**Background**

Hospitals, clinics, schools and cleaning contractors disinfect rooms between uses, often at night. A person spraying by hand works slowly and breathes the product. Our customers want an autonomous disinfection misting robot that drives itself from room to room and fills each with fine fog.

**Goals**

- Drive at 1 m/s on hard level floors. When full, cross 10 mm thresholds and 5° ramps, on floors that may be damp.
- Carry 13 L of liquid. Fog 1,200 mL/h in routine work and up to 3,000 mL/h when needed.
- Make droplets under 10 µm, released to all sides at least 1 m above the floor.
- Work 5.5 h on a charge at the routine rate, then return to a charging dock unaided.
- Stop misting when a person comes within 5 m.
- Come to rest within 1 m of an emergency stop.
- Let staff start and set it while standing beside it.

**Constraints**

- It must pass, and turn round in, a gap 500 mm wide. Height: 1,350 mm at most.
- Mass: 55 kg at most when empty, so that two people can lift it.
- When empty, it must not fall over if pushed from the front with 100 N at 0.9 m above the floor, or with 50 N at its top.
- Liquids are water-based, with dilute peroxide or hypochlorous acid. Wetted parts must withstand them.
- Liquid spilled while filling must not reach the electrics.
- Volume: 1,000 a year.
- The maker has a machine shop, a paint line and an assembly hall. Its regular suppliers cover plastics and rubber processing, castings and forgings, sheet and tube work, extrusions, springs, printing, plating and electronics.

**Design reasoning**

### What the push and the threshold demand

The 500 mm gap sets the base. I take a 450 mm circle for the body, which leaves 25 mm a side. A rear castor swung outward reaches 187 + 26 + 35 = 248 mm from the centre, still inside the gap. I estimate 47.2 kg empty (463 N) and 62.1 kg full (609 N, with about 2 L in the basin besides the tank's 13 L), with the centre of mass 2 mm behind the axle and 245 mm up when empty. Both are to be confirmed on scales.

- **Push:** 100 N at the screen's lower edge, 902 mm up, makes 90 N m. 50 N at the outlets, 1,184 mm up, makes 59 N m. The first governs.
- **Threshold:** the full robot, on its castors' 35 mm radius.
- **Fog:** 13 L must not shift the balance as it is used.

### Choices that fix the layout

| Question | Taken | Rejected | Why |
|---|---|---|---|
| Drive axle | in the middle | 100 mm behind it | turning would sweep a 650 mm circle |
| Mist source | 1.7 MHz ultrasonic discs, drops about 3 µm | pump and nozzles | drops of tens of µm |
| Mast | through a ring-shaped tank | behind the same tank | 163 + 65 = 228 mm, outside the 225 mm radius |
| Lidar | in a slot 265 to 292 mm up | on the mast | it would sit in the fog and miss low furniture |
| Tipping | fixed glide at the rear | castors further out | see below |
| Base plate and decks | steel, about 18 kg | aluminium | 12 kg lighter, it would tip at about 75 N |

### Staying upright on a 450 mm base

A push from the front swings the rear castors inward, so they touch 143.5 mm behind the centre. They hold 463 N × 141.5 mm = 66 N m, or 73 N at the screen. For 100 N a castor's swivel would have to stand 223 mm back, and its wheel, swung outward, would reach 223 + 26 + 35 = 284 mm, too far for the gap.

So a steel leg stands between the rear castors, 205 mm back, with an acetal glide 5 mm above the floor. The robot rocks 3.8° onto the glide's edge at 219 mm. The arm is then 200 mm and the push point 921 mm high: 463 × 200 / 921 = 101 N. At the outlets it bears 78 N. This needs the castors swung inward. In other positions they touch further back, and the robot must rock further before the glide helps. Touching at 182 mm, for instance, they hold 463 × 180 / 902 = 92 N, and the glide then adds nothing. With the springs' give, the worst position bears an estimated 88 N.

If the full robot rests on the glide and the motors pull at their peak, the leg's root sees 610 N × 14 mm + 286 N × 83 mm = 32 N m. That is 32 MPa; the M8 screw, at 20 N m about 12 kN, keeps the joint shut to 12 kN × 3.2 mm = 38 N m. A swing's blow comes on top.

### Keeping the tyres loaded

Six wheels fixed to one plate would lift the drive wheels at a threshold. Each drive wheel therefore slides on two 12 mm guides, with 8 mm of droop and 10 mm of bump. Four springs at 57 N, plus the weight of wheels and carriers, put 284 N on the tyres.

The tyre stands 47 mm outside the guides and the bushes are 62 mm apart, so the side force is 142 × 47 / 62 = 108 N at each level. At a friction of 0.08 the bushes rub with 17 N.

| Case, full | Push | Per wheel | Motor gives |
|---|---|---|---|
| 10 mm step: 181 N on front castors × 0.98 | 177 N | 6.2 N m | 10 N m peak |
| 5° ramp at 0.5 m/s² | 84 N | 2.9 N m | 3.5 N m rated |

The step needs a friction of 177 / 284 = 0.62. As the frame rises, the bushes' rub shifts 34 N from tyres to castors: 196 / 250 = 0.78, and 6.9 N m. The tyres' pull presses on the bushes too, so both are lower limits. Gearless hub motors do this without a gearbox.

### Fog up, condensate down

The tank feeds a shallow basin through a solenoid valve, which is shut without current, and a float valve. The float shuts at 466 mm, the overflow lip lies at 482 and the air riser's mouth at 497, so a leaking valve floods the drain before the blower.

Air enters from the lidar slot, past no circuit boards, and carries the fog up the mast to four tubes. An estimated 26 m³/h through 4 × 21 × 10 mm leaves at 8.6 m/s. Condensate runs back to the basin. A baffle stops splashes and roofs the riser.

The mast screws into a coned lid. A 50 N knock makes 31.6 N m at the thread relief (53 mm outside, 48 mm bore), which is 6.6 MPa, or about 20 at the relief's sharp corners, against PVC's 45 or so; the PP lid's neck is still to be worked out. This counts on no help from the tank.

### Pieces, materials and processes

| Pieces | Material | Process |
|---|---|---|
| Base plate 8 mm, two decks 5 mm | S235 | laser, tapped, powder-coated |
| Hangers, bridges, brackets, frame, panel | S235 | laser, bent |
| Wheel carriers | aluminium 6061-T6 | milled |
| Guides / deck posts, leg / other posts | stainless 303 / 11SMnPb30 / 6061-T6 | turned |
| Glide, cable tubes | acetal | turned |
| Band, base shells, column shell, back cover | ABS | injection moulded |
| Window, light ring / strip lens | PC / acrylic | injection moulded |
| Basin housing, lid / hub, collar | PP / PVC | injection moulded |
| Tank | HDPE | rotationally moulded |
| Mast, mast foot | PVC | turned |
| Outlet tubes, drain pipes | PVC | sawn |
| Outlet sleeves / seal, cushion, air duct | EPDM | moulded / cut from tube |
| Drip cover | ABS sheet | vacuum-formed |
| Slot liners / baffle | ABS / PP sheet | die-cut |

A thousand sets a year carry moulds for the covers; long walls get 0.6° of draft. The tank is a closed ring, which rotational moulding makes in one piece. It asks for rounded corners, here 4 to 6 mm, and its ports are drilled afterwards.

### Bought parts, power and leads

Bought are the hub motors, castors, lidar, depth camera, computer, driver, atomiser, blower, valves, screen and sensors. The pack has 80 cells of 3.4 Ah and holds 37 V × 27.2 Ah = 1,006 Wh. With 2.6 Ah cells it would hold 770 Wh, which last 5.5 h at 140 W and leave nothing for the way back to the dock. A converter holds the atomiser at 36 V while the pack sags.

Motor leads rise through the base plate with slack for the suspension. Three leads cross the lidar slot inside two tubes that stand 15 mm above the upper deck. Two pipes take overflow and spills through all decks to the floor.

### Building and opening it

Castors, leg and drives go on the base plate first; then band, posts, battery, driver and power board; then the scanner deck and shells. The upper deck follows with its column, then basin, lid, tank, mast and hub.

For service, a key in the lidar slot frees the shells, front one first. With shells and rear panel off and the strap unscrewed from below, the battery comes out rearward. The mast unscrews by hand to free the tank.

### Check against the brief

| Target | Verdict |
|---|---|
| 500 mm gap; 1,350 mm high | met: 450 mm, or 496 mm for the circle that a castor swung outward can sweep; steering with 2 mm a side there to be tested; 1,205 mm |
| 55 kg empty | met by estimate: 47 kg |
| 13 L | met: about 726 cm² × 18.7 cm, less 0.3 L for the raised floor, makes 13.3 L, besides the basin's 2 L |
| 1 m/s | met: 820°/s on a 70 mm radius |
| 10 mm threshold | not shown on dry floors: from rest it takes a friction of more than 0.78, and a run-up is to be tested; **missed on damp ones**: at a friction of 0.4 it climbs 3 mm; softer, grooved tyres must carry the full robot, ballast included, over 10 mm there in a test |
| 5° ramp | met going forward: friction 0.30, under the 0.4 taken for damp floors |
| 100 N and 50 N pushes | 50 N from the front met if it grows slowly: 88 × 902 / 1,205 = 66 N in the worst castor position; a sudden one to be worked out; 100 N **missed**: the worst castor position bears an estimated 88 N, and a sudden push less; the 101 N with the rear castors swung inward, if the push grows slowly, hangs on an estimated mass; the column shell's strength to be tested |
| 5.5 h | met by calculation, and to be tested: 1,006 Wh / 140 W = 7.2 h when new, which leaves 1.7 h for the way back to the dock, for ageing and for what the brakes will draw |
| 1,200 and 3,000 mL/h | atomiser rated for 3,000; delivery to be tested |
| Drops; outlet height | about 3 µm by calculation, their spread at the outlets to be measured; met, the four tubes' mouths are 1,198 mm up and 90° apart |
| Stop within 1 m | met by calculation on the level: 0.5 m at 1 m/s²; **missed** on ramps, where it creeps on |
| Person at 5 m | sensors rated for 6 m; **missed** at the sides: the radar sees 120° ahead, and the infrared sensors, which face straight back, 180° at most; sensors for the 30° or more left on each side must be added, and coverage all round tested |
| Start and set while standing | setting met: 7-inch touch screen, its middle 954 mm up; starting not shown: the button is only 407 mm up, so the screen must offer a start key too |
| Docking, liquids, spills | to be tested |

Trade-offs, not all acceptable:

- The 1 N tipping margin makes the glide's gap a checked dimension, 4 to 5 mm. That is too thin: a glide further out, within the castors' 248 mm and clear of a 5° ramp going forward, and ballast within the 55 kg, borne by stronger drive springs, must be worked out for every castor position and the swing onto the glide.
- Pushed from behind at screen height, the robot bears only 463 × 118 / 902 = 61 N, and 45 N at its top. A front glide, clear of a 10 mm step, must catch it; the longer swing onto that one is to be worked out too.
- In reverse, the glide rides up a 10 mm step on its bevel and scrapes at the foot of a ramp. The computer must turn the robot round to cross both forwards; that program is still to be written.
- At 3,000 mL/h the battery lasts 4 h, with about 1 L of the tank left.
- There is no parking brake, so it is switched off on level floors only. The drive wheels need power-off brakes that hold the full robot at 5°; the hub motors leave hardly any room beside them, so the brakes' place is still to be found.
- There is no contact bumper. A pressure-sensitive edge round the band, no further out than the castors sweep, must trip the stop; the speed it allows near people is to be tested. From 0.2 m/s the robot still rolls 20 mm on its 1 m/s² ramp, and the castors' sweep leaves the edge 25 mm, so its depth, the ramp and that speed have to be worked out together.

### Not yet safe to release

The changes named above aren't in the model yet. Glides, ballast, springs, brakes, edge, tyres and side sensors hold up its release.

design.py (build123d, millimetres) builds the pieces and their assembly, and ends with product, the parts list, where each made piece names the folder of its shop programs. Its other words: bodies: what moves as one, the first standing still; joins: how the copies of a body hold; joints: a tree, each at 0 in the pose drawn; holds_by: the pair that keeps a setting, or hand, or load; stops: copies that meet at the end of a range; rolls: how it runs on the floor; springs: their two ends; cables: drawn only; order: each copy with the way it comes from, and how far; show: about six seconds of the product at work; along: threaded on before the wire is fixed; carries: the load of its use; yearly: how many are made in a year; spec: the ratings, loads, sizes and flows of such a product; drives: what moves each axis; tools: tool points with their payload. Part 1 of 4:

FILE: design.py
"""Autonomous disinfectant misting robot. The front is -y; azimuths run from the front toward +x."""

import functools
import math
from itertools import accumulate

from build123d import *


UP = (Align.CENTER, Align.CENTER, Align.MIN)
DOWN = (Align.CENTER, Align.CENTER, Align.MAX)


def around(r, azimuth):
    return r * math.sin(math.radians(azimuth)), -r * math.cos(math.radians(azimuth))


def both(*spots):
    """Each spot, and its twin on the robot's right."""
    return [(side * x, *rest) for x, *rest in spots for side in (1, -1)]


def grid(dx, dy, x=0, y=0):
    return [(x + i * dx / 2, y + j * dy / 2) for i in (-1, 1) for j in (-1, 1)]


def turned_about_z(azimuth, x, y):
    c, s = math.cos(math.radians(azimuth)), math.sin(math.radians(azimuth))
    return x * c - y * s, x * s + y * c


# Shop standards
CLEAR = {3: 3.4, 3.5: 3.9, 4: 4.5, 5: 5.5, 6: 6.6, 8: 9}  # clearance holes
PITCH = {3: 0.5, 4: 0.7, 5: 0.8, 6: 1, 8: 1.25, 10: 1.5}
PILOT = 2.8  # for 3.5 mm screws in plastic
INSERT_D, INSERT_L = 5, 8  # heat-set insert M4
CLINCH_D, CLINCH_L, CLINCH_NUT_D = 4.2, 20, 5.4  # clinch standoff M3, clinch nut M4
LEAD_IN, THREAD_MOUTH = 0.5, 0.3
DRAFT = math.tan(math.radians(0.6))  # long walls
RIB_DRAFT = math.tan(math.radians(1))
SHEET_T = 2  # brackets, bent at a radius of one thickness
SEAM = 0.3

# Base plate
BASE_Z, BASE_T, BASE_R = 88, 8, 217
BASE_TOP = BASE_Z + BASE_T
WHEEL_BAY = [(90, 30), (108, 61), (144, 78)]  # steps of the cut-out: from x, half width
MOTOR_LEAD_HOLES, MOTOR_LEAD_HOLE_D = both((22, -50)), 16
VENTS, VENT_L, VENT_W = both((155, 100), (132, -128)), 26, 8

# Castors
REAR_CASTOR_R, REAR_CASTOR_AT = 187, 155  # as far out as the band allows, with their plates turned along it, and about on the front pair's track
CASTORS = both((82, -142), around(REAR_CASTOR_R, REAR_CASTOR_AT))
CASTOR_TURNS = (0, 0, REAR_CASTOR_AT - 180, 180 - REAR_CASTOR_AT)
CASTOR_D, CASTOR_W, CASTOR_TRAIL = 70, 25, 26
CASTOR_PLATE, CASTOR_HOLES, CASTOR_T = (56, 68), (42, 54), 2.5
CASTOR_RACE, CASTOR_RACE_H, CASTOR_HUB, CASTOR_AXLE = 44, 9, 28, 6
CASTOR_SCREWS = [tuple(Vector(at) + turned_about_z(turn, *hole))[:2] for at, turn in zip(CASTORS, CASTOR_TURNS) for hole in grid(*CASTOR_HOLES[::-1])]

# Anti-tip leg between the rear castors: its glide rides clear of the floor, and catches the robot when a push rocks it back
LEG_Y, LEG_D, LEG_L, LEG_THREAD, LEG_SCREW_L = 205, 22, 71, 8, 80
GLIDE_GAP, GLIDE_D, GLIDE_H, GLIDE_RAMP = 5, 40, 24, (6, 5.5)  # the last: run and rise of the bevel that takes it over a step
GLIDE_BORE, GLIDE_POCKET, GLIDE_PLAY = 14, 17, 0.1
LEG_Z, LEG_WASHER = BASE_Z - LEG_L, (8.4, 16, 1.6)  # ISO 7089
LEG_SPIGOT = (GLIDE_BORE - GLIDE_PLAY, GLIDE_GAP + GLIDE_H - LEG_Z)
GLIDE_POCKET_DEEP = LEG_Z + GLIDE_PLAY - GLIDE_GAP

# Hub motor, 5.5 inch, along z from the tyre's middle
TRACK, WHEEL_D, TYRE_W = 352, 140, 42
AXLE_Z = WHEEL_D / 2
RIM_R, DOME_Z, HUB_CAP_R = 59, 29, 43
SHAFT_D, SHAFT_FLAT, SHAFT_END, SHAFT_BORE = 15, 6, -82, 8
BEARING_D, BEARING_W, BEARING_Z = 32, 9, (-21, 17)  # 6002-2RS
STATOR_R, STATOR_YOKE_R, STATOR_W, STATOR_TEETH = 49, 34, 24, 27
ROTOR_R, ROTOR_POLES = 55, 30

HANGER_X, HANGER_W, HANGER_H, HANGER_T = 116, 48, 52, 3
HANGER_HALF, HANGER_FOOT, HANGER_SCREWS = 70, 26, (28, 176)
HANGER_WINDOW, HANGER_WINDOW_Z = (28, 18), 26
DOWEL_D, DOWEL_L, DOWEL_HOLE = 5, 10, 5.1  # they set the wheel's toe
BRIDGE_H, BRIDGE_HALF, BRIDGE_FOOT, BRIDGE_SCREWS = 77, 64, 21, (28, 154)
GUIDE_X, GUIDE_Y, GUIDE_D, GUIDE_THREAD = 129, 44, 12, 18
GUIDE_SEAT, GUIDE_SPIGOT = 8, (7.97, 2.5)  # H7 in the hanger's crown
GUIDE_EYE, GUIDE_PROUD, GUIDE_TIP = 12.1, 12, (1, 2)  # the guide's top floats in the bridge, whatever the heights of the two hats
GUIDE_Z = BASE_Z - HANGER_H + HANGER_T
GUIDE_L = BASE_TOP + BRIDGE_H + GUIDE_PROUD - GUIDE_Z
CARRIER_X, CARRIER_W, CARRIER_L = 119, 42, 116
CARRIER_BELOW, CARRIER_ABOVE, CARRIER_TABLE = 19, 53, 5  # from the axle; bushes 62 apart for a tyre 47 off the guides rub with 12 % of its load
TOWER_W, TOWER_L = 29, 27
CLAMP_L, CLAMP_T, CLAMP_SCREWS, CLAMP_THREAD = 50, 8, (22, 32), 15
BUSH_D, BUSH_L, BUSH_FLANGE, BUSH_T, BUSH_PRESS = 14, 12, 20, 1, 0.05
STOP_WASHER_D, STOP_WASHER_BORE, STOP_WASHER_T = 22, 11.6, 3
BUMPER_X, BUMPER_D, BUMPER_T = 103.5, 10, 3
# The springs put 284 N on the tyres, and the castors bear the rest.
SPRING_D, SPRING_WIRE, SPRING_COILS, SPRING_FREE = 19, 2, 11, 65  # 3 N/mm, 57 N as fitted
SPRING_Z = AXLE_Z + CARRIER_ABOVE + BUSH_T
SPRING_L = BASE_TOP + BRIDGE_H - HANGER_T - SPRING_Z
DROOP = AXLE_Z - CARRIER_BELOW - BUSH_T - GUIDE_Z - STOP_WASHER_T  # a 10 mm step, or the foot of a 5 degree ramp, takes 6
BUMP = BASE_Z - AXLE_Z - CARRIER_TABLE - BUMPER_T

# Scanner slot and decks
DECK_T, LINER_T = 5, 2
SLOT_FLOOR, SLOT_ROOF = 265, 292
SCANNER_DECK_Z, SCANNER_DECK_R, FLOOR_LINER_R = SLOT_FLOOR - LINER_T - DECK_T, 217, 221.5
UPPER_DECK_Z, UPPER_DECK_R, ROOF_LINER_R = SLOT_ROOF + LINER_T, 222, 224
UPPER_TOP = UPPER_DECK_Z + DECK_T
POSTS, POST_D, POST_THREAD = both(around(203, 57), around(203, 131)), 14, 14
POST_L = SCANNER_DECK_Z - BASE_TOP
HEAD_ROOM = 11  # holes in the liners, round screw heads
INTAKE_D, AIR_DUCT, AIR_DUCT_SQUEEZE, AIR_FILTER = 48, (63, 58), 1, (59, 10)
SLOT_POSTS, SLOT_POST_D, SPIGOT_D = both((65, -73), (116, 84)), 34, 24
CABLE_TUBES, CABLE_TUBE_D, CABLE_TUBE_BORE, TUBE_UPSTAND = both((122, 0)), 30, 19, 15

# Two pipes lead down through all decks to the floor: one from the basin's overflow, one from the housing's rim and the upper deck
SPILL_R, SPILL_AZIMUTH = 147, -137
OVERFLOW_AT, SPILL_AT = PIPES = [(-80, -46), around(SPILL_R, SPILL_AZIMUTH)]
PIPE_D, PIPE_BORE, PIPE_HOLE, PIPE_Z = 20, 17, 21, 80
OVERFLOW_PIPE_TOP, SPILL_PIPE_TOP, SCUPPER_D, SCUPPER_Z = 386, 503, 8, UPPER_TOP + 3

# Lidar and camera
LIDAR_Y, LIDAR_Z, LIDAR_D, LIDAR_BASE_H, LIDAR_HEAD_H, LIDAR_SCREWS = -140, 243, 76, 25, 20, 44
LIDAR_HOLE_D, LIDAR_RING_D = 80, 90
CRADLE_HALF, CRADLE_FOOT, CRADLE_L, CRADLE_SCREWS = 46, 20, 80, (116, 56)
CAMERA_Y, CAMERA, CAMERA_SCREWS = -194, (64, 22, 20), 44

# Battery and boards
BATTERY_Y, BATTERY = 75, (160, 210, 80)  # it balances the column, and brings the centre of mass over the axle
PAD, PAD_CORNER, PAD_SQUEEZED = (140, 190, 3), 6, 2
BATTERY_Z = BASE_TOP + PAD_SQUEEZED
STRAP_Z = BATTERY_Z + BATTERY[2] + PAD_SQUEEZED  # its underside
STRAP_TOP, STRAP_FOOT, STRAP_EAR, STRAP_PLAY = (150, 200), 20, (60, 25), 0.3
STRAP_LEG_X, STRAP_LEG_W = 47, 24  # the service panel's foot lies between the rear legs
STRAP_SCREWS = grid(2 * STRAP_LEG_X, BATTERY[1] + 30, 0, BATTERY_Y)
COMPUTER, COMPUTER_SCREWS, PORT_Z, PORT_DEEP = (112, 72, 22), (126, 44), 10, 9
USB, RJ45, TERMINAL = (13, 6), (12, 9), (10, 6)
PORTS = {"lidar": (0, -1, USB), "camera": (-24, -1, USB), "Ethernet": (-36, 1, RJ45), "range": (0, 1, TERMINAL), "supply": (24, -1, (22, 6)), "CAN": (45, -1, TERMINAL)}  # x, front or rear, socket
DRIVER_Y, DRIVER, DRIVER_SCREWS = -122, (128, 97, 31), (140, 60)
CONVERTER_AT, CONVERTER, CONVERTER_SCREWS = (56, 130), (74, 74, 32), (86, 50)  # it hangs under the scanner deck, which takes its 8 W
VOLTS, ATOMISER_VOLTS = 37, 36
BOARD_T, BOARD_HOLE, BOARD_CORNER = 1.6, 3.2, 3
SPACER_L = 50
POWER_BOARD_Y, POWER_BOARD_Z, POWER_BOARD, POWER_BOARD_SCREWS = DRIVER_Y, BASE_TOP + SPACER_L, (170, 118), (160, 108)
MIST_BOARD_Y, MIST_BOARD_Z, MIST_BOARD, MIST_BOARD_SCREWS = -85, UPPER_DECK_Z + CLINCH_L, (120, 80), (110, 70)
DRIP_COVER, DRIP_COVER_T, DRIP_COVER_DRAFT = (134, 100, 10), 1.5, 8
NET_COUPLER_AT, NET_COUPLER, BASIN_COUPLER_AT, BASIN_COUPLER = (-122, -82), (20, 36, 18), (0, 60), (30, 60, 20)

# Service panel at the rear
PANEL_Y, PANEL_W, PANEL_TOP, PANEL_FOOT = 210, 104, 228, (66, 28)
PANEL_SCREWS = both((20, 192))
PANEL_ROW_Z = 200  # their leads pass over the battery
SWITCH_AT, RANGE_AT, SOCKET_AT = (26, PANEL_ROW_Z), (0, PANEL_ROW_Z), (-26, PANEL_ROW_Z)
DOCK_Z, DOCK_BLOCK, DOCK_SCREWS, DOCK_LEAD_D = 138, (72, 22, 12), 56, 12
DOCK_PAD, DOCK_PAD_SUNK = (24, 14, 3), 2
HATCH_W, HATCH_TOP = 88, 220

# Grey band and base shells
BAND_Z, BAND_TOP, BAND_R, BAND_WALL = 73, 116.5, 222.8, 3
BAND_DIP_Z, BAND_DIP_HALF, BAND_DIP_END = 99, 50, 110
BAND_FLANGE_R, BAND_FLANGE_T = 213, 2.5
BAND_EARS, BAND_EAR_R, BAND_EAR_W = (20, 45, 118, 160), 204, 16
BAND_SCREWS = both(*[around(BAND_EAR_R, a) for a in BAND_EARS])
BAND_LUGS, BAND_LUG_TOP = (10, 33, 124, 142, 160), 123
SHELL_TOP, SHELL_R, SHELL_WALL, SHELL_SEAM = SLOT_FLOOR - LINER_T, 220.7, 2.8, 54  # the radius at the top
SHELL_LEDGE_R, SHELL_LEDGE_T = 212, 2.5
SHELL_BOSS_R, SHELL_BOSS_D, SHELL_BOSS_L = 208, 10, 13
FRONT_BOSSES, SIDE_BOSSES = both(around(SHELL_BOSS_R, 34)), [around(SHELL_BOSS_R, a) for a in (72, 112, 160)]
SHELL_SCREWS = FRONT_BOSSES + both(*SIDE_BOSSES)
SIDE_PANEL_W, SIDE_PANEL_TOP = 22, 233
WINDOW_TOP, WINDOW_HALF, WINDOW_LOW, WINDOW_CORNER = 254, 48, 210, 5.5
WINDOW_BELLY = [(36, 224), (20, WINDOW_LOW)]  # control points of its lower edge
LAP, LAP_T = 5, 1.4  # bonding flanges behind window, panels and lens

# Light ring
RING_TOP, RING_R, RING_WALL, RING_INNER_R = 318, 225, 2.5, 211.5
RING_NOTCH = 8
LAMP_W, LAMP_T = 10, 2

# Column shell
COLUMN_WALL, COLUMN_EDGE, POCKET_R = 4.2, 7, 172.6
BARREL = [(222.6, 310), (221.8, 383), (220, 490), (216.5, 570), (210, 670), (202.5, 790), (198, 877), (195, 950), (192, 1050)]  # r, z
OUTLINE = [(0, 1034), (55, 1033), (84, 1027), (97, 1012), (101, 990), (102, 965), (100, 932), (94, 897), (84, 853), (72, 801), (64, 742),
           (62, 685), (64, 640), (68, 600), (79, 542), (90, 503), (102, 470), (113, 448), (128, 430), (145, 418), (165, 411)]  # x, z, from the front
OUTLINE_CROWN, DECK_SLOPE = 6000, 14.5  # the outline narrows toward the front on this radius
RIM = [(-148, 720), (-157, 770), (-161, 815), (-156, 877), (-146, 935), (-130, 989), (-116, 1032), (-111, 1045)]  # y, z of the head's rear edge
POCKET_TOP = 800
CHIN_Y, CHIN_Z, CHIN_TILT, SCREEN_TILT, SCREEN_RISE = -171, 902, 45, 19, 55
SCREEN_Y, SCREEN_Z = CHIN_Y + SCREEN_RISE * math.sin(math.radians(SCREEN_TILT)), CHIN_Z + SCREEN_RISE * math.cos(math.radians(SCREEN_TILT))
GLASS, GLASS_CORNER, DISPLAY, TABLET = (186, 107, 1.5), 7, (164, 90, 5), (120, 66, 18)  # 7 inch, 154 x 86 active
STRIP_LOW, STRIP_TOP, STRIP_W = 493, 792, 14
GRILLE_AT, GRILLE_Z, GRILLE_ROWS, GRILLE_PITCH, GRILLE_D = 44, 363, (5, 7, 9, 7, 5), (5, 7), 2.5
BUTTON_X, BUTTON_Y, BUTTON_D = 178, -61, 12
PILLARS, PILLAR_L = both(around(197, 100), around(197, 152)), 60
PILLAR_BOSS_D, PILLAR_BOSS_TOP = 10, 400
BOSS_D = 7.5
FRAME_BOSSES = both((19, 600), (19, 770))  # x, z
BACK_BOSSES = both((56, 565, -189), (51, 770, -178), (62, 868, -168))  # x, z and the y of its face

# Column frame and back cover
FRAME_Y, FRAME_W, FRAME_DEEP, FRAME_TOP, FRAME_FOOT = -180.5, 60, 12.5, 800, 30
FRAME_SCREWS, FRAME_LEAD_Z, FRAME_LEAD_D = both((16, -162)), 335, 10
RADAR_Z, RADAR, FRAME_TONGUE = 830, (30, 20, 5), (36, 845)  # it looks forward through the shell
BACK_LOW, BACK_STEP, BACK_HALF, BACK_WALL = 520, 40, 105, 2.8
BACK_ROWS = 8 * [(-173.6, -139.4)] + [(-163, -157), (-134, -167), (-116, -158), (-107, -145), (-108, -131), (-120, -113)]  # y in the middle and at the side
CUP_D = 8.5
STOP_AT, STOP_PAD_D = (-68, -102, 940), 38  # beside the mast, where a palm can strike it
SENSORS, SENSOR_Y, SENSOR_D, SENSOR_PAD_D = both((50, 1000)), -108, 12, 24
SPEAKER_R, SPEAKER_BRACKET, SPEAKER_BRACKET_T, SPEAKER_FOOT, SPEAKER_FOOT_SCREWS = 201, (66, 88), 3, 24, (54, 186)

# Atomiser housing
HOUSING_Z, HOUSING_TOP, HOUSING_R, HOUSING_WALL = 398, 536, 170.3, 3  # the radius at the top
LEDGE_Z, BASIN_Z, BASIN_R = 520, 411, 120  # top faces; the radius at the floor
O_RING_R, O_RING_CORD, GROOVE_W, GROOVE_DEEP = 123, 4, 3.2, 5  # squeezed radially by 20 %
HOUSING_POST_R, HOUSING_POST_AT = 148, (40, 94, 148)
HOUSING_POSTS = both(*[around(HOUSING_POST_R, a) for a in HOUSING_POST_AT])
HOUSING_POST_L = LEDGE_Z - HOUSING_WALL - UPPER_TOP
RISER_AT, RISER_R, RISER_TOP = (-76, 0), 23, 497  # over the axle, where braking doesn't raise the liquid; 31 above its level
OVERFLOW_TOP, SPOUT_BORE, SPOUT_WALL, SPILL_SPOUT_L = 482, 8, 2.2, 20
ATOMISER, ATOMISER_DISCS, ATOMISER_SCREWS, ATOMISER_BOSS = (140, 84, 25), (42, 38), 156, 12
GLAND_AT, LEVEL_SWITCH_AT = (-66, 78), (72, 62)
DRAIN_AT, DRAIN_Z, DRAIN_D, DRAIN_THREAD, DRAIN_KNOB = 118, 422, 18, 10, 5
DRAIN_SEAT, DRAIN_SEAT_T, DRAIN_GASKET, DRAIN_GASKET_SQUEEZED = 24, 3.9, 2, 1.6  # a flat on each side of the basin's wall
LID_R, LID_SPIGOT_L, CONE_R = 160, 14, 113  # the last: where the cone leaves the flange's top
LID_RIB_T, LID_RIB_SPREAD, LID_RIB_TOP = 2.2, 4, 529  # a rib lies so many degrees to each side of a screw
LID_SOCKET_D, LID_NOTCH, GUSSETS, GUSSET_T, GUSSET_R = 65.3, 12, 12, 2.4, 72
KEYS, KEY_R, KEY_TOP, KEY_PLAY = [around(88, a) for a in (15, 120)], (9.5, 5.5), 558, 0.8  # they clock the tank, filler to the rear, before its outlet meets the probe
BAFFLE_Z, BAFFLE_R, BAFFLE_CORNER, BAFFLE_T, BAFFLE_PILOT = 506, 112, 9, 2, 13
BAFFLE_TIPS, BAFFLE_SCREWS = ([around(r, a) for a in (330, 90, 210)] for r in (BAFFLE_R, BAFFLE_R - 2 * BAFFLE_CORNER))
HOOD_X, HOOD_HALF = -108, 30  # the baffle's tongue roofs the riser
BAFFLE_OUTLINE = BAFFLE_TIPS + [(-BAFFLE_R / 2, HOOD_HALF), (HOOD_X, HOOD_HALF), (HOOD_X, -HOOD_HALF), (-BAFFLE_R / 2, -HOOD_HALF)]

# Feed: from the tank's outlet through a probe, a solenoid valve that is shut without current and is pulsed only while the robot mists, a hose, and a float valve
FEED_AT, FEED_THREAD, FEED_BORE, FEED_NOTCH = (0, 143), 12, 4, 22  # in the dry room between the basin and the outer wall
FEED_BODY, FEED_COIL, FEED_PLUNGER, FEED_LIFT, FEED_OFFSET = (26, 22, 30), (26, 30), (8, 24), 3, -9  # the last: from its inlet to its outlet
VALVE_AT, VALVE_REACH, VALVE_STEM = (FEED_AT[0] + FEED_OFFSET, 92), 30, 10  # the float valve's standpipe, and how far from it the float hangs
VALVE_FLOAT, VALVE_LIFT = (40, 28), 5  # it shuts at a level of 466
BARB, HOSE, HOSE_BEND_Z, HOSE_CLIP = (6.5, 14), (9, 6), 380, (0.7, 6)

# Tank
TANK_Z, TANK_TOP, TANK_R, TANK_WALL, TANK_EDGE = 530, 774, 162.7, 4.5, 6  # the radius at the foot
TANK_CHAMFER = (11, 8)
TANK_FOOT, TANK_FOOT_R = 526, (113, 122)  # a ring, on which it stands with its outlet clear of the ground
DUCT_R, DUCT_Z = 33.8, 557  # the floor falls from the duct to that ring
WELL_Y, WELL_R, WELL_DEEP, FILLER_D, TANK_OUTLET_D = 97, 37, 34, 46, 20

# Mast and outlets
MAST_D, MAST_WALL, MAST_Z, MAST_TOP = 65, 2.5, 554, 1172
FOOT_THREAD, FOOT_PITCH, FOOT_L, FOOT_RELIEF = 56, 2, 18, (53, 4)  # M56 x 2
FOOT_FLANGE, FOOT_GROOVE, FOOT_SEAL = (64.9, 11), (60.5, 2.5), (60, 3)  # O-ring, squeezed by 21 %; the groove is as wide as the relief
MAST_BORE, MAST_BORE_L, MAST_LEAD_IN, SPIGOT_L = 60.5, 32, (1, 3), 30  # for the spigots of foot and hub
FOOT_SPIGOT, FOOT_BORE, FOOT_FUNNEL, FOOT_CHAMFER = (MAST_BORE - 0.2, FOOT_FLANGE[1] + SPIGOT_L), 48, (56, 8), 1.3
MAST_L = MAST_TOP - MAST_Z - FOOT_FLANGE[1]
SEAL_D, SEAL_H, SEAL_SQUEEZE = 74, 9, 0.4  # 15 % in all
CUSHION_D, CUSHION_BORE, CUSHION_SUNK = 77, 64, 0.3
COLLAR_R, COLLAR_H, COLLAR_WALL, COLLAR_WINDOWS, COLLAR_WINDOW = 42, 16, 3, 7, (23, 11.5)
COLLAR_GAP = 0.3  # the cushion rests on the tank, the collar's skirt stays clear of it
CUSHION_H = COLLAR_H - COLLAR_WALL + COLLAR_GAP + CUSHION_SUNK
HUB_Z, HUB_H, HUB_R, HUB_WALL = MAST_TOP - SEAL_H, 33, 40, 3
OUTLET_Z, OUTLET_RISE, OUTLET, OUTLET_WALL = 1183.5, 6, (24, 13), 1.5  # the height of the sleeve's middle
OUTLET_IN, OUTLET_L, SLEEVE, SLEEVE_L = 19, 154, (27.5, 18.5), 26  # the first: how deep the sleeve lies in the hub
OUTLET_CORNER, SLEEVE_CORNER, SLEEVE_SQUEEZE = 1, 1.5, 0.3

FAN_S, FAN_T, FAN_P, FAN_HOLE, FAN_FLANGE, FAN_BORE, FAN_HUB, FAN_BLADES = 60, 25, 50, 4.3, 4, 57, 31, 7
SPEAKER_W, SPEAKER_CUT, SPEAKER_PITCH, SPEAKER_DEEP, SPEAKER_TRAY, SPEAKER_MAGNET, SPEAKER_T = 40, 37, 33, 18, 8, 30, 0.8
STOP_D, STOP_COLLAR, STOP_HEAD, STOP_RISE, STOP_TRAVEL, STOP_DEEP = 16, (20, 5), (30, 14), 27, 4, 28
SWITCH_HOLE, SWITCH_BEZEL, SWITCH_DEEP, SWITCH_BALL, SWITCH_TIP, SWITCH_TAB = 23, (26, 2.2), 17, 19.2, 10, (6.3, 0.8, 8)
SOCKET_THREAD, SOCKET_FRONT, SOCKET_FLANGE, SOCKET_BACK, SOCKET_BORE, SOCKET_CUP = 16, 11.5, (19, 2.5), 7.5, 13.2, 4.5
SOCKET_CAP = (19, 2)
GLAND_D, GLAND_H, GLAND_BORE = 12, 21, 7
BUTTON_HEAD, BUTTON_DEEP = (14, 1.5), 23
SENSOR_DEEP, RANGE_DEEP, LEVEL_SWITCH_H, EAR_T = 14, 22, 76, 3
SOCKET_KEY = {3: 2, 4: 2.5, 5: 3, 6: 4}  # button and countersunk heads; cap heads take the next
CAP_HEAD = {4: 7, 5: 8.5, 6: 10, 8: 13}

# Plugs on the two boards, from each board's middle
POWER_PLUGS = {"battery": (-70, -14), "driver": (46, -14), "mist": (76, -22), "socket": (-68, 47), "dock": (-48, 50), "switch": (0, 8), "stop": (77, 6), "computer": (24, 22), "enable": (60, 6),
               "converter": (62, -52)}
MIST_PLUGS = {"supply": (52, 2), "start": (54, 22), "left speaker": (54, -19), "presence": (40, -33), "screen": (20, -33), "strip": (0, -33), "stop button": (-20, -33),
              "right speaker": (-40, -33), "blower": (-54, -18), "feed": (-54, -3), "atomiser": (-36, 32), "ring": (0, 33), "stop": (37, 34)}


def half_section(*points):
    """A closed outline of (r, z) corners, to be turned about z."""
    with BuildSketch(Plane.XZ) as section:
        Polygon(*points, align=None)
    return section.sketch


def ring_section(inner, outer, low, high):
    return half_section((inner, low), (outer, low), (outer, high), (inner, high))


def folded(plane, corners, thickness):
    """The section of a sheet that is folded square: corners lie on its middle line."""
    with BuildSketch(plane) as section:
        with BuildLine():
            FilletPolyline(*corners, radius=1.5 * thickness)
        trace(line_width=thickness)
    return section.sketch


def draw_holes(spots, d):
    with Locations(*spots):
        Circle(d / 2, mode=Mode.SUBTRACT)


def pilot_hole(deep, align=DOWN):
    """A cored hole for a screw that cuts its own thread, from the current places."""
    radii = PILOT / 2, PILOT / 2 - deep * DRAFT
    Cone(*(radii if align == UP else radii[::-1]), deep, align=align, mode=Mode.SUBTRACT)


def tap_blind(d, deep):
    """A tapped hole down from the current places, drilled three pitches deeper."""
    Cylinder(d / 2, deep, align=DOWN, mode=Mode.SUBTRACT)
    Cylinder((d - PITCH[d]) / 2, deep + 3 * PITCH[d], align=DOWN, mode=Mode.SUBTRACT)
    Cone(d / 2, d / 2 + THREAD_MOUTH, THREAD_MOUTH, align=DOWN, mode=Mode.SUBTRACT)


# ---- Chassis


HANGER_SPOTS, BRIDGE_SPOTS = grid(*HANGER_SCREWS, HANGER_X), grid(*BRIDGE_SCREWS, HANGER_X)
DOWELS = [(HANGER_X, side * HANGER_SCREWS[1] / 2) for side in (1, -1)]
POWER_BOARD_SPOTS = grid(*POWER_BOARD_SCREWS, 0, POWER_BOARD_Y)
BASE_TAPPED = {LEG_THREAD: [(0, LEG_Y)], 6: CASTOR_SCREWS + both(*HANGER_SPOTS, *BRIDGE_SPOTS), 4: BAND_SCREWS + PANEL_SCREWS + grid(*DRIVER_SCREWS, 0, DRIVER_Y), 3: POWER_BOARD_SPOTS}
CROWN_SEATS = [(GUIDE_X - HANGER_X, y) for y in (GUIDE_Y, -GUIDE_Y)]


def make_base_plate():
    with BuildPart() as plate:
        with BuildSketch() as outline:
            Circle(BASE_R)
            for x, half in WHEEL_BAY:
                with Locations(*both((x + BASE_R / 2, 0))):
                    Rectangle(BASE_R, 2 * half, mode=Mode.SUBTRACT)
            fillet(outline.vertices().filter_by(lambda v: abs(v.Y) > 1), 4)
            for d, spots in BASE_TAPPED.items():
                draw_holes(spots, d)
            draw_holes(both(*DOWELS), DOWEL_D)  # H7
            draw_holes(STRAP_SCREWS, CLEAR[4])
            draw_holes(PIPES, PIPE_HOLE)
            draw_holes(POSTS, CLEAR[5])
            draw_holes(MOTOR_LEAD_HOLES, MOTOR_LEAD_HOLE_D)
            with Locations(*VENTS):
                SlotOverall(VENT_L, VENT_W, rotation=90, mode=Mode.SUBTRACT)
        extrude(amount=BASE_T)
    return plate.part


def hat(high, half, foot, screws, seat):
    """It stands on its feet, and its crown has a seat for each guide."""
    side, low, crown, tip = half - HANGER_T / 2, HANGER_T / 2, high - HANGER_T / 2, half + foot
    with BuildPart() as part:
        extrude(folded(Plane.YZ, [(-tip, low), (-side, low), (-side, crown), (side, crown), (side, low), (tip, low)], HANGER_T), HANGER_W / 2, both=True)
        fillet(part.edges().filter_by(Axis.Z).filter_by(lambda e: abs(e.center().Y) > tip - 1), 4)
        with GridLocations(*screws, 2, 2):
            Hole(CLEAR[6] / 2)
        with Locations(*CROWN_SEATS):
            Hole(seat / 2)
    return part.part


def make_hanger():
    """It hangs under the base plate on two dowels, and carries the guides."""
    with BuildPart() as hanger:
        add(hat(HANGER_H, HANGER_HALF, HANGER_FOOT, HANGER_SCREWS, GUIDE_SEAT))
        with Locations(*[(0, y) for x, y in DOWELS]):
            Hole(DOWEL_HOLE / 2)
        with BuildSketch(Plane.XZ):
            with Locations((0, HANGER_WINDOW_Z)):
                RectangleRounded(*HANGER_WINDOW, 4)
        extrude(amount=HANGER_HALF, both=True, mode=Mode.SUBTRACT)
    return hanger.part


def make_bridge():
    """It is slid over the guides and pressed down on the springs, with 66 N; its feet are screwed where they have come to lie."""
    return hat(BRIDGE_H, BRIDGE_HALF, BRIDGE_FOOT, BRIDGE_SCREWS, GUIDE_EYE)


def tapped_rod(d, length, thread, deep):
    with BuildPart() as rod:
        Cylinder(d / 2, length, align=UP)
        chamfer(rod.edges().filter_by(GeomType.CIRCLE), LEAD_IN)
        with Locations(Pos(0, 0, length), Rot(180, 0, 0)):
            tap_blind(thread, deep)
    return rod.part


def make_guide():
    """z = 0 is its shoulder, which is screwed to the hanger. Its top is only steadied by the bridge."""
    (d, long), (ease, tip), r = GUIDE_SPIGOT, GUIDE_TIP, GUIDE_D / 2
    with BuildPart() as guide:
        revolve(half_section((0, -long), (d / 2 - THREAD_MOUTH, -long), (d / 2, THREAD_MOUTH - long), (d / 2, 0), (r - LEAD_IN, 0), (r, LEAD_IN), (r, GUIDE_L - tip), (r - ease, GUIDE_L), (0, GUIDE_L)), Axis.Z)
        with Locations(Pos(0, 0, -long) * Rot(180, 0, 0)):
            tap_blind(6, GUIDE_THREAD)
    return guide.part


def make_deck_post():
    return tapped_rod(POST_D, POST_L, 5, POST_THREAD)


def make_housing_post():
    return tapped_rod(POST_D, HOUSING_POST_L, 5, POST_THREAD)


def make_anti_tip_leg():
    """z = 0 is the end of its spigot. One screw runs through it into the base plate, and is tightened to 20 N m."""
    d, long = LEG_SPIGOT
    with BuildPart() as leg:
        Cylinder(d / 2, long, align=UP)
        with Locations((0, 0, long)):
            Cylinder(LEG_D / 2, LEG_L - long, align=UP)
        rims = leg.edges().filter_by(GeomType.CIRCLE)
        chamfer(rims.group_by(Axis.Z)[0] + rims.group_by(SortBy.RADIUS)[-1], LEAD_IN)
        Hole(CLEAR[LEG_THREAD] / 2)
        chamfer(leg.edges().filter_by(GeomType.CIRCLE).group_by(SortBy.RADIUS)[0], THREAD_MOUTH)
    return leg.part


def make_anti_tip_glide():
    """z = 0 is its sole. It bears on the leg's shoulder; the screw's washer seats on the spigot, and only keeps it on."""
    (run, rise), r, bore, pocket = GLIDE_RAMP, GLIDE_D / 2, GLIDE_BORE / 2, GLIDE_POCKET / 2
    with BuildPart() as glide:
        revolve(half_section((pocket, 0), (r - run, 0), (r, rise), (r, GLIDE_H), (bore, GLIDE_H), (bore, GLIDE_POCKET_DEEP), (pocket, GLIDE_POCKET_DEEP)), Axis.Z)
        chamfer(glide.edges().filter_by(GeomType.CIRCLE).group_by(Axis.Z)[-1], LEAD_IN)
    return glide.part


CARRIER_BORES = [(GUIDE_X - CARRIER_X, y) for y in (GUIDE_Y, -GUIDE_Y)]


def make_carrier():
    """The motor's shaft lies in the cross bore, and its flat stands 1 mm above the table for the clamp."""
    with BuildPart() as carrier:
        with Locations((0, 0, -CARRIER_BELOW)):
            Box(CARRIER_W, CARRIER_L, CARRIER_BELOW + CARRIER_TABLE, align=UP)
        with Locations(*[((CARRIER_W - TOWER_W) / 2, side * (CARRIER_L - TOWER_L) / 2, CARRIER_TABLE) for side in (1, -1)]):
            Box(TOWER_W, TOWER_L, CARRIER_ABOVE - CARRIER_TABLE, align=UP)
        Cylinder(SHAFT_D / 2, CARRIER_W, rotation=(0, 90, 0), mode=Mode.SUBTRACT)
        with Locations(Pos(CARRIER_W / 2, 0, 0) * Rot(0, 90, 0)):
            Cone(SHAFT_D / 2, SHAFT_D / 2 + LEAD_IN, LEAD_IN, align=DOWN, mode=Mode.SUBTRACT)
        with Locations(*CARRIER_BORES):
            Hole(BUSH_D / 2)  # H7
            with Locations(Pos(0, 0, CARRIER_ABOVE), Pos(0, 0, -CARRIER_BELOW) * Rot(180, 0, 0)):
                Cone(BUSH_D / 2, BUSH_D / 2 + LEAD_IN, LEAD_IN, align=DOWN, mode=Mode.SUBTRACT)
        with Locations(*[(x, y, CARRIER_TABLE) for x, y in grid(*CLAMP_SCREWS)]):
            tap_blind(6, CLAMP_THREAD)
    return carrier.part


def make_shaft_clamp():
    """Its screws are tightened to 2.5 N m: 8 kN on the flat."""
    with BuildPart() as clamp:
        with BuildSketch():
            RectangleRounded(CARRIER_W, CLAMP_L, 4)
            draw_holes(grid(*CLAMP_SCREWS), CLEAR[6])
        extrude(amount=CLAMP_T)
    return clamp.part


def make_spring():
    with BuildPart() as spring:
        revolve(ring_section(SPRING_D / 2 - SPRING_WIRE, SPRING_D / 2, 0, SPRING_L), Axis.Z)
    return spring.part


def make_stop_washer():
    with BuildPart() as washer:
        revolve(ring_section(STOP_WASHER_BORE / 2, STOP_WASHER_D / 2, 0, STOP_WASHER_T), Axis.Z)
    return washer.part


CRADLE_SPOTS, COMPUTER_SPOTS, CONVERTER_SPOTS = grid(*CRADLE_SCREWS, 0, LIDAR_Y), grid(*COMPUTER_SCREWS), grid(*CONVERTER_SCREWS, *CONVERTER_AT)
SCANNER_TAPPED = {4: CRADLE_SPOTS, 3: COMPUTER_SPOTS + CONVERTER_SPOTS}
SUNK_D = 9  # countersink for ISO 10642 M4


def make_scanner_deck():
    with BuildPart() as deck:
        with BuildSketch():
            Circle(SCANNER_DECK_R)
            draw_holes([(0, LIDAR_Y)], LIDAR_HOLE_D)
            draw_holes(POSTS, CLEAR[5])
            draw_holes(SLOT_POSTS, CLEAR[6])
            draw_holes(CABLE_TUBES, SPIGOT_D + SEAM)
            draw_holes(PIPES, PIPE_HOLE)
            for d, spots in SCANNER_TAPPED.items():
                draw_holes(spots, d)
        extrude(amount=DECK_T)
        with Locations(*[(x, y, DECK_T) for x, y in SHELL_SCREWS]):
            CounterSinkHole(CLEAR[4] / 2, SUNK_D / 2, counter_sink_angle=90)
    return deck.part


SPEAKER_BRACKET_SCREWS = [turned_about_z(a, x, y) for a in (GRILLE_AT, -GRILLE_AT) for x, y in both((SPEAKER_FOOT_SCREWS[0] / 2, -SPEAKER_FOOT_SCREWS[1]))]
UPPER_TAPPED = {4: SPEAKER_BRACKET_SCREWS + FRAME_SCREWS}
MIST_BOARD_SPOTS = grid(*MIST_BOARD_SCREWS, 0, MIST_BOARD_Y)


def make_upper_deck():
    with BuildPart() as deck:
        with BuildSketch():
            Circle(UPPER_DECK_R)
            draw_holes(SLOT_POSTS, CLEAR[6])
            draw_holes(CABLE_TUBES, SPIGOT_D + SEAM)
            draw_holes(HOUSING_POSTS, CLEAR[5])
            draw_holes(PILLARS, CLEAR[4])
            draw_holes(UPPER_TAPPED[4], 4)
            draw_holes(MIST_BOARD_SPOTS, CLINCH_D)
            draw_holes([RISER_AT], INTAKE_D)
            draw_holes(PIPES, PIPE_D + SEAM)
        extrude(amount=DECK_T)
    return deck.part


def make_floor_liner():
    with BuildPart() as liner:
        with BuildSketch():
            Circle(FLOOR_LINER_R)
            draw_holes([(0, LIDAR_Y)], LIDAR_RING_D)
            draw_holes(POSTS + SHELL_SCREWS, HEAD_ROOM)
            draw_holes(PIPES, PIPE_HOLE)
            draw_holes(SLOT_POSTS + CABLE_TUBES, SPIGOT_D + SEAM)
        extrude(amount=LINER_T)
    return liner.part


def make_roof_liner():
    with BuildPart() as liner:
        with BuildSketch():
            Circle(ROOF_LINER_R)
            draw_holes(HOUSING_POSTS + PILLARS, HEAD_ROOM)
            draw_holes(SPEAKER_BRACKET_SCREWS, CLEAR[6])
            draw_holes([RISER_AT], INTAKE_D)
            draw_holes(PIPES, PIPE_HOLE)
            draw_holes(SLOT_POSTS + CABLE_TUBES, SPIGOT_D + SEAM)
        extrude(amount=LINER_T)
    return liner.part


SLOT_H = SLOT_ROOF - SLOT_FLOOR
TUBE_SPIGOT = LINER_T + DECK_T + TUBE_UPSTAND


def spool(d, spigot, bore):
    """A body across the scanner slot, with a spigot at each end."""
    with BuildPart() as body:
        Cylinder(d / 2, SLOT_H, align=UP)
        with Locations((0, 0, -spigot)):
            Cylinder(SPIGOT_D / 2, SLOT_H + 2 * spigot, align=UP)
        ends = body.edges().filter_by(GeomType.CIRCLE).group_by(Axis.Z)
        chamfer(ends[0] + ends[-1], LEAD_IN)
        Hole(bore / 2)
        mouths = body.edges().filter_by(GeomType.CIRCLE).group_by(SortBy.RADIUS)[0]
        chamfer(mouths, THREAD_MOUTH)
    return body.part


def make_slot_post():
    """Its spigots bear on the decks, and its shoulders hold the liners. Tapped M6 right through."""
    return spool(SLOT_POST_D, LINER_T, 6)


def make_cable_tube():
    """It stands proud of the upper deck, so that nothing runs down it."""
    return spool(CABLE_TUBE_D, TUBE_SPIGOT, CABLE_TUBE_BORE)


def make_overflow_pipe():
    with BuildPart() as pipe:
        revolve(ring_section(PIPE_BORE / 2, PIPE_D / 2, 0, OVERFLOW_PIPE_TOP - PIPE_Z), Axis.Z)
    return pipe.part


def make_spill_pipe():
    """Its cross hole drains the upper deck."""
    with BuildPart() as pipe:
        revolve(ring_section(PIPE_BORE / 2, PIPE_D / 2, 0, SPILL_PIPE_TOP - PIPE_Z), Axis.Z)
        with Locations((0, 0, SCUPPER_Z - PIPE_Z)):
            Cylinder(SCUPPER_D / 2, 2 * PIPE_D, rotation=(90, 0, 0), mode=Mode.SUBTRACT)
    return pipe.part


AIR_DUCT_L = HOUSING_Z - FAN_T - UPPER_TOP + AIR_DUCT_SQUEEZE


def make_air_duct():
    """Drawn free: the blower sits down on it."""
    with BuildPart() as duct:
        revolve(ring_section(AIR_DUCT[1] / 2, AIR_DUCT[0] / 2, 0, AIR_DUCT_L), Axis.Z)
    return duct.part


def make_air_filter():
    """Open-cell foam, drawn free. It is rinsed when the housing is lifted out to be cleaned."""
    with BuildPart() as pad:
        Cylinder(AIR_FILTER[0] / 2, AIR_FILTER[1], align=UP)
    return pad.part


def make_lidar_cradle():
    """z = 0 is the face that the lidar stands on. The camera hangs under the tongue."""
    side, floor, foot = CRADLE_HALF - SHEET_T / 2, -SHEET_T / 2, SCANNER_DECK_Z - LIDAR_Z - SHEET_T / 2
    tip, reach = CRADLE_HALF + CRADLE_FOOT, LIDAR_Y - CAMERA_Y + CAMERA[1] / 2
    with BuildPart() as cradle:
        extrude(folded(Plane.XZ, [(-tip, foot), (-side, foot), (-side, floor), (side, floor), (side, foot), (tip, foot)], SHEET_T), CRADLE_L / 2, both=True)
        with BuildSketch():
            with Locations((0, -reach / 2)):
                RectangleRounded(CAMERA[0], reach, 4)
        extrude(amount=-SHEET_T)
        with Locations(*grid(*CRADLE_SCREWS)):
            Hole(CLEAR[4] / 2)
        with Locations(*grid(LIDAR_SCREWS, LIDAR_SCREWS), *both((CAMERA_SCREWS / 2, CAMERA_Y - LIDAR_Y))):
            Hole(CLEAR[3] / 2)
    return cradle.part


STRAP_CLINCHED = [(x, y - BATTERY_Y) for x, y in STRAP_SCREWS]


def make_battery_strap():
    """z = 0 is the underside of its top. Screwed from under the base plate, it lifts over the band and leaves by the rear with the battery, once the service panel is off."""
    mid = SHEET_T / 2
    end, side, foot = BATTERY[1] / 2 + STRAP_PLAY + mid, BATTERY[0] / 2 + STRAP_PLAY + mid, BASE_TOP - STRAP_Z + mid
    with BuildPart() as strap:
        with BuildSketch():
            RectangleRounded(*STRAP_TOP, 6)
        extrude(amount=SHEET_T)
        tip = end + STRAP_FOOT
        for x in (STRAP_LEG_X, -STRAP_LEG_X):
            extrude(folded(Plane.YZ.offset(x), [(-tip, foot), (-end, foot), (-end, mid), (end, mid), (end, foot), (tip, foot)], SHEET_T), STRAP_LEG_W / 2, both=True)
        wide, deep = STRAP_EAR
        extrude(folded(Plane.XZ, [(-side, -deep), (-side, mid), (side, mid), (side, -deep)], SHEET_T), wide / 2, both=True)
        with Locations(*STRAP_CLINCHED):
            Hole(CLINCH_NUT_D / 2)
    return strap.part


def make_battery_pad():
    with BuildPart() as pad:
        with BuildSketch():
            RectangleRounded(*PAD[:2], PAD_CORNER)
        extrude(amount=PAD[2])
    return pad.part


def make_service_panel():
    """The origin is where its outer face meets the base plate."""
    mid, high, waist = SHEET_T / 2, PANEL_TOP - BASE_TOP, 10
    with BuildPart() as panel:
        extrude(folded(Plane.YZ, [(-PANEL_FOOT[1], mid), (-mid, mid), (-mid, 2 * waist)], SHEET_T), PANEL_FOOT[0] / 2, both=True)
        with BuildSketch(Plane.XZ):
            with Locations((0, (high + waist) / 2)):
                RectangleRounded(PANEL_W, high - waist, 5)
            draw_holes([(SWITCH_AT[0], SWITCH_AT[1] - BASE_TOP)], SWITCH_HOLE)
            draw_holes([(SOCKET_AT[0], SOCKET_AT[1] - BASE_TOP)], SOCKET_THREAD + 0.2)  # GX16
            draw_holes([(RANGE_AT[0], RANGE_AT[1] - BASE_TOP)], SENSOR_D + 0.2)
            draw_holes(both((DOCK_SCREWS / 2, DOCK_Z - BASE_TOP)), CLEAR[4])
            draw_holes([(0, DOCK_Z - BASE_TOP)], DOCK_LEAD_D)
        extrude(amount=SHEET_T)
        with Locations(*[(x, y - PANEL_Y) for x, y in PANEL_SCREWS]):
            Hole(CLEAR[4] / 2)
    return panel.part


def make_column_frame():
    """A channel inside the column. The origin is where its back meets the upper deck."""
    mid, side, high, start = SHEET_T / 2, (FRAME_W - SHEET_T) / 2, FRAME_TOP - UPPER_TOP, 12
    with BuildPart() as frame:
        extrude(folded(Plane.XY.offset(start), [(-side, -FRAME_DEEP), (-side, -mid), (side, -mid), (side, -FRAME_DEEP)], SHEET_T), high - start, dir=(0, 0, 1))
        extrude(folded(Plane.YZ, [(FRAME_FOOT, mid), (-mid, mid), (-mid, 2 * start)], SHEET_T), FRAME_W / 2 - 3 * SHEET_T, both=True)
        with BuildSketch(Plane.XZ):
            with Locations((0, high)):
                RectangleRounded(FRAME_TONGUE[0], 2 * (FRAME_TONGUE[1] - FRAME_TOP), 4)
        extrude(amount=SHEET_T)
        with Locations(*[(x, y - FRAME_Y) for x, y in FRAME_SCREWS]):
            Hole(CLEAR[4] / 2)
        with BuildSketch(Plane.XZ):
            with Locations(*[(x, z - UPPER_TOP) for x, z in FRAME_BOSSES]):
                Circle(CLEAR[3.5] / 2)
            with Locations((0, FRAME_LEAD_Z - UPPER_TOP)):
                Circle(FRAME_LEAD_D / 2)
        extrude(amount=SHEET_T, mode=Mode.SUBTRACT)
    return frame.part


SPEAKER_TAPPED = grid(SPEAKER_PITCH, SPEAKER_PITCH, 0, GRILLE_Z - UPPER_TOP)


def make_speaker_bracket():
    """The origin is where its outer face meets the upper deck."""
    mid, (wide, high) = SPEAKER_BRACKET_T / 2, SPEAKER_BRACKET
    with BuildPart() as bracket:
        extrude(folded(Plane.YZ, [(SPEAKER_FOOT, mid), (mid, mid), (mid, high)], SPEAKER_BRACKET_T), wide / 2, both=True)
        fillet(bracket.edges().filter_by(Axis.Y).group_by(Axis.Z)[-1], 10)
        with Locations(*both((SPEAKER_FOOT_SCREWS[0] / 2, SPEAKER_R - SPEAKER_FOOT_SCREWS[1]))):
            Hole(CLEAR[4] / 2)
        with BuildSketch(Plane.XZ):
            with Locations((0, GRILLE_Z - UPPER_TOP)):
                Circle(SPEAKER_CUT / 2)
            with Locations(*SPEAKER_TAPPED):
                Circle(3 / 2)
        extrude(amount=-SPEAKER_BRACKET_T, mode=Mode.SUBTRACT)
    return bracket.part

def bare_board(size, screws):
    with BuildPart() as board:
        with BuildSketch():
            RectangleRounded(*size, BOARD_CORNER)
            draw_holes(grid(*screws), BOARD_HOLE)
        extrude(amount=BOARD_T)
    return board.part


def make_power_board():
    return bare_board(POWER_BOARD, POWER_BOARD_SCREWS)


def make_mist_board():
    return bare_board(MIST_BOARD, MIST_BOARD_SCREWS)


def drip_form(skin=0, more=0):
    """What the drip cover encloses, with a skin of that thickness and so much more depth. z = 0 is the underside of its roof."""
    (long, wide, deep), grow = DRIP_COVER, skin + more * math.tan(math.radians(DRIP_COVER_DRAFT))
    with BuildPart() as form:
        with BuildSketch(Plane.XY.offset(-deep - more)):
            RectangleRounded(long + 2 * grow, wide + 2 * grow, 12 + grow)
        extrude(amount=deep + more + skin, taper=DRIP_COVER_DRAFT)
        fillet(form.edges().group_by(Axis.Z)[-1], 3 + skin)
    return form.part


def make_drip_cover():
    with BuildPart() as cover:
        add(drip_form(DRIP_COVER_T))
        add(drip_form(), mode=Mode.SUBTRACT)
        with Locations(*grid(*MIST_BOARD_SCREWS)):
            Hole(CLEAR[3] / 2)
    return cover.part


# ---- Band, base shells and light ring; these stand at their heights on the robot's axis


def above_band(lift=0):
    """All that lies above the band's top edge, which dips over the drive wheels."""
    top, low = BAND_TOP + lift, BAND_DIP_Z + lift
    with BuildPart() as room:
        with BuildSketch(Plane.YZ):
            with BuildLine():
                for side in (1, -1):
                    Spline((side * BAND_DIP_HALF, low), (side * BAND_DIP_END, top), tangents=[(side, 0), (side, 0)])
                    Polyline((side * BAND_DIP_END, top), (side * 2 * RING_R, top), (side * 2 * RING_R, RING_TOP))
                Line((-BAND_DIP_HALF, low), (BAND_DIP_HALF, low))
                Line((-2 * RING_R, RING_TOP), (2 * RING_R, RING_TOP))
            make_face()
        extrude(amount=2 * RING_R, both=True)
    return room.part


def shell_r(z):
    return SHELL_R + (SHELL_TOP - z) * DRAFT


def make_band():
    band_r = lambda z: BAND_R - (z - BAND_Z) * DRAFT
    flange_top, inside = BASE_TOP + BAND_FLANGE_T, band_r(BASE_TOP) - BAND_WALL
    with BuildPart() as band:
        revolve(half_section((BAND_R, BAND_Z), (band_r(BAND_TOP + 1), BAND_TOP + 1), (inside + 0.3, BAND_TOP + 1), (inside, flange_top), (BAND_FLANGE_R, flange_top),
                             (BAND_FLANGE_R, BASE_TOP), (inside, BASE_TOP), (inside + 0.3, BAND_Z)), Axis.Z)
        add(above_band(), mode=Mode.SUBTRACT)
        with BuildSketch(Plane.XY.offset(BASE_TOP)):
            for azimuth in (side * a for a in BAND_EARS for side in (1, -1)):
                with Locations(around((BAND_EAR_R + BAND_FLANGE_R) / 2, azimuth)):
                    SlotCenterToCenter(BAND_FLANGE_R - BAND_EAR_R, BAND_EAR_W, rotation=azimuth + 90)
            Circle(BAND_FLANGE_R + 1, mode=Mode.INTERSECT)
            draw_holes(BAND_SCREWS, CLEAR[4])
        extrude(amount=BAND_FLANGE_T)
        lug_r = shell_r(BAND_LUG_TOP) - SHELL_WALL - SEAM
        with BuildPart(mode=Mode.PRIVATE) as lug:  # the shells slip over these
            extrude(half_section((BAND_FLANGE_R + 1, flange_top), (inside + 1, flange_top), (inside + 1, BAND_TOP - 1), (lug_r, BAND_TOP - 1), (lug_r - 0.1, BAND_LUG_TOP - 2),
                                 (lug_r - 1.2, BAND_LUG_TOP), (BAND_FLANGE_R + 3, BAND_LUG_TOP)), 2, both=True)
            with BuildSketch(Plane.YZ):
                Polygon((-1.1, flange_top), (1.1, flange_top), (0.8, BAND_LUG_TOP), (-0.8, BAND_LUG_TOP), align=None)
            extrude(amount=RING_R, mode=Mode.INTERSECT)
        add([lug.part.rotate(Axis.Z, side * a - 90) for a in BAND_LUGS for side in (1, -1)])
    return band.part


def shell_layer(outside, inside):
    """A ring that follows the shells' skin, between two depths under it."""
    with BuildPart() as layer:
        revolve(half_section(*[(shell_r(z) - deep, z) for deep, z in ((outside, BAND_Z), (outside, SHELL_TOP), (inside, SHELL_TOP), (inside, BAND_Z))]), Axis.Z)
    return layer.part


def window_outline(grow=0):
    with BuildSketch(Plane.XZ) as outline:
        with BuildLine():
            Line((-WINDOW_HALF, WINDOW_TOP), (WINDOW_HALF, WINDOW_TOP))
            for side in (1, -1):
                corner = JernArc((side * WINDOW_HALF, WINDOW_TOP), (side, 0), WINDOW_CORNER, -side * 128)
                Bezier(corner @ 1, *[(side * x, z) for x, z in WINDOW_BELLY], (0, WINDOW_LOW))
        make_face()
        if grow:
            high = WINDOW_TOP - WINDOW_LOW
            scale(by=(1 + 1.4 * grow / (WINDOW_HALF + WINDOW_CORNER), 1 + 2 * grow / high, 1), about=(0, WINDOW_LOW + high / 2, 0))
    return outline.sketch


def side_panel_outline(grow=0):
    half, centre = SIDE_PANEL_W / 2 + grow, SIDE_PANEL_TOP - SIDE_PANEL_W / 2
    foot = half + (centre - BAND_Z) * DRAFT
    with BuildSketch(Plane.XZ) as outline:
        with BuildLine():
            Polyline((half, centre), (foot, BAND_Z), (-foot, BAND_Z), (-half, centre))
            ThreePointArc((half, centre), (0, centre + half), (-half, centre))
        make_face()
    return outline.sketch


LEDGE_LOW = SCANNER_DECK_Z - SHELL_LEDGE_T


def side_notches():
    with BuildPart() as notches:
        for side in (1, -1):
            extrude(side_panel_outline(SEAM).rotate(Axis.Z, side * SHELL_SEAM), RING_R + 5, dir=(*around(1, side * SHELL_SEAM), 0))
    return notches.part


def hatch():
    """The opening for the service panel"""
    with BuildPart() as opening:
        with BuildSketch(Plane.XZ) as outline:
            foot = HATCH_W / 2 + (HATCH_TOP - BAND_Z) * RIB_DRAFT
            Polygon((-foot, BAND_Z), (foot, BAND_Z), (HATCH_W / 2, HATCH_TOP), (-HATCH_W / 2, HATCH_TOP), align=None)
            fillet(outline.vertices().group_by(Axis.Y)[-1], 10)
        extrude(amount=-2 * RING_R)
    return opening.part


def base_shell(start, sweep, bosses):
    """A length of the base's skin. It hangs from the scanner deck by its bosses, and slides out once a key in the scanner slot has drawn their screws: the front shell first."""
    inner = lambda z: shell_r(z) - SHELL_WALL
    low = BAND_DIP_Z - 1
    with BuildPart() as shell:
        section = half_section((shell_r(low), low), (SHELL_R, SHELL_TOP), (inner(SHELL_TOP) + 0.2, SHELL_TOP), (inner(SCANNER_DECK_Z), SCANNER_DECK_Z), (SHELL_LEDGE_R, SCANNER_DECK_Z),
                               (SHELL_LEDGE_R, LEDGE_LOW), (inner(LEDGE_LOW), LEDGE_LOW), (inner(low), low))
        gap = math.degrees(SEAM / SHELL_R)
        revolve(section.rotate(Axis.Z, start + gap - 90), Axis.Z, sweep - 2 * gap)
        add(above_band(SEAM), mode=Mode.INTERSECT)
        add(side_notches(), mode=Mode.SUBTRACT)
        with Locations(*[(x, y, SCANNER_DECK_Z) for x, y in bosses]):
            Cone(SHELL_BOSS_D / 2, SHELL_BOSS_D / 2 + SHELL_BOSS_L * RIB_DRAFT, SHELL_BOSS_L, align=DOWN)
            Cylinder(SHELL_BOSS_D / 2 + 3, SHELL_LEDGE_T, align=DOWN)
            Cylinder(INSERT_D / 2, INSERT_L + 2.5, align=DOWN, mode=Mode.SUBTRACT)
    return shell.part


def make_front_shell():
    with BuildPart() as shell:
        add(base_shell(-SHELL_SEAM, 2 * SHELL_SEAM, FRONT_BOSSES))
        extrude(window_outline(SEAM), RING_R, dir=(0, -1, 0), mode=Mode.SUBTRACT)
    return shell.part


def make_left_shell():
    """It meets the right one over the service panel"""
    with BuildPart() as shell:
        add(base_shell(SHELL_SEAM, 180 - SHELL_SEAM, SIDE_BOSSES))
        add(hatch(), mode=Mode.SUBTRACT)
    return shell.part


def make_right_shell():
    with BuildPart() as shell:
        add(mirror(make_left_shell(), Plane.YZ, mode=Mode.PRIVATE))
    return shell.part


def inlay(outline, low, high):
    """A flush piece in the base's skin, with a flange behind the shell; it faces -y."""
    with BuildPart() as flange:
        extrude(outline(LAP), RING_R, dir=(0, -1, 0))
        add(shell_layer(SHELL_WALL, SHELL_WALL + LAP_T), mode=Mode.INTERSECT)
    with BuildPart() as piece:
        extrude(outline(), RING_R, dir=(0, -1, 0))
        add(shell_layer(0, SHELL_WALL + LAP_T / 2), mode=Mode.INTERSECT)
        add(flange.part)
        split(bisect_by=Plane.XY.offset(low))
        split(bisect_by=Plane.XY.offset(high), keep=Keep.BOTTOM)
    return piece.part


def make_front_window():
    return inlay(window_outline, BAND_TOP, LEDGE_LOW - SEAM)


def make_side_panel():
    return inlay(side_panel_outline, BAND_TOP + SEAM, LEDGE_LOW)


def ring_notch():
    """For the lamp strip's lead."""
    with BuildPart() as notch:
        with BuildSketch(Plane.XZ.offset(-RING_INNER_R)):
            with Locations((0, UPPER_TOP + RING_NOTCH / 2)):
                Trapezoid(RING_NOTCH + 1, RING_NOTCH, 87)
        extrude(amount=2 * RING_WALL, both=True)
    return notch.part


def make_light_ring():
    """A channel that is open below: the lamp strip sticks to its inner wall and shines through the outer one."""
    web, lean = RING_TOP - RING_WALL, (RING_TOP - UPPER_DECK_Z) * DRAFT
    with BuildPart() as ring:
        revolve(half_section((RING_R, UPPER_DECK_Z), (RING_R - lean, RING_TOP), (RING_INNER_R - RING_WALL + lean, RING_TOP), (RING_INNER_R - RING_WALL, UPPER_TOP), (RING_INNER_R, UPPER_TOP),
                             (RING_INNER_R + lean, web), (RING_R - RING_WALL - lean, web), (RING_R - RING_WALL, UPPER_DECK_Z)), Axis.Z)
        fillet(ring.edges().filter_by(GeomType.CIRCLE).group_by(Axis.Z)[-1].sort_by(SortBy.RADIUS)[-1], 1)
        add(ring_notch(), mode=Mode.SUBTRACT)
    return ring.part
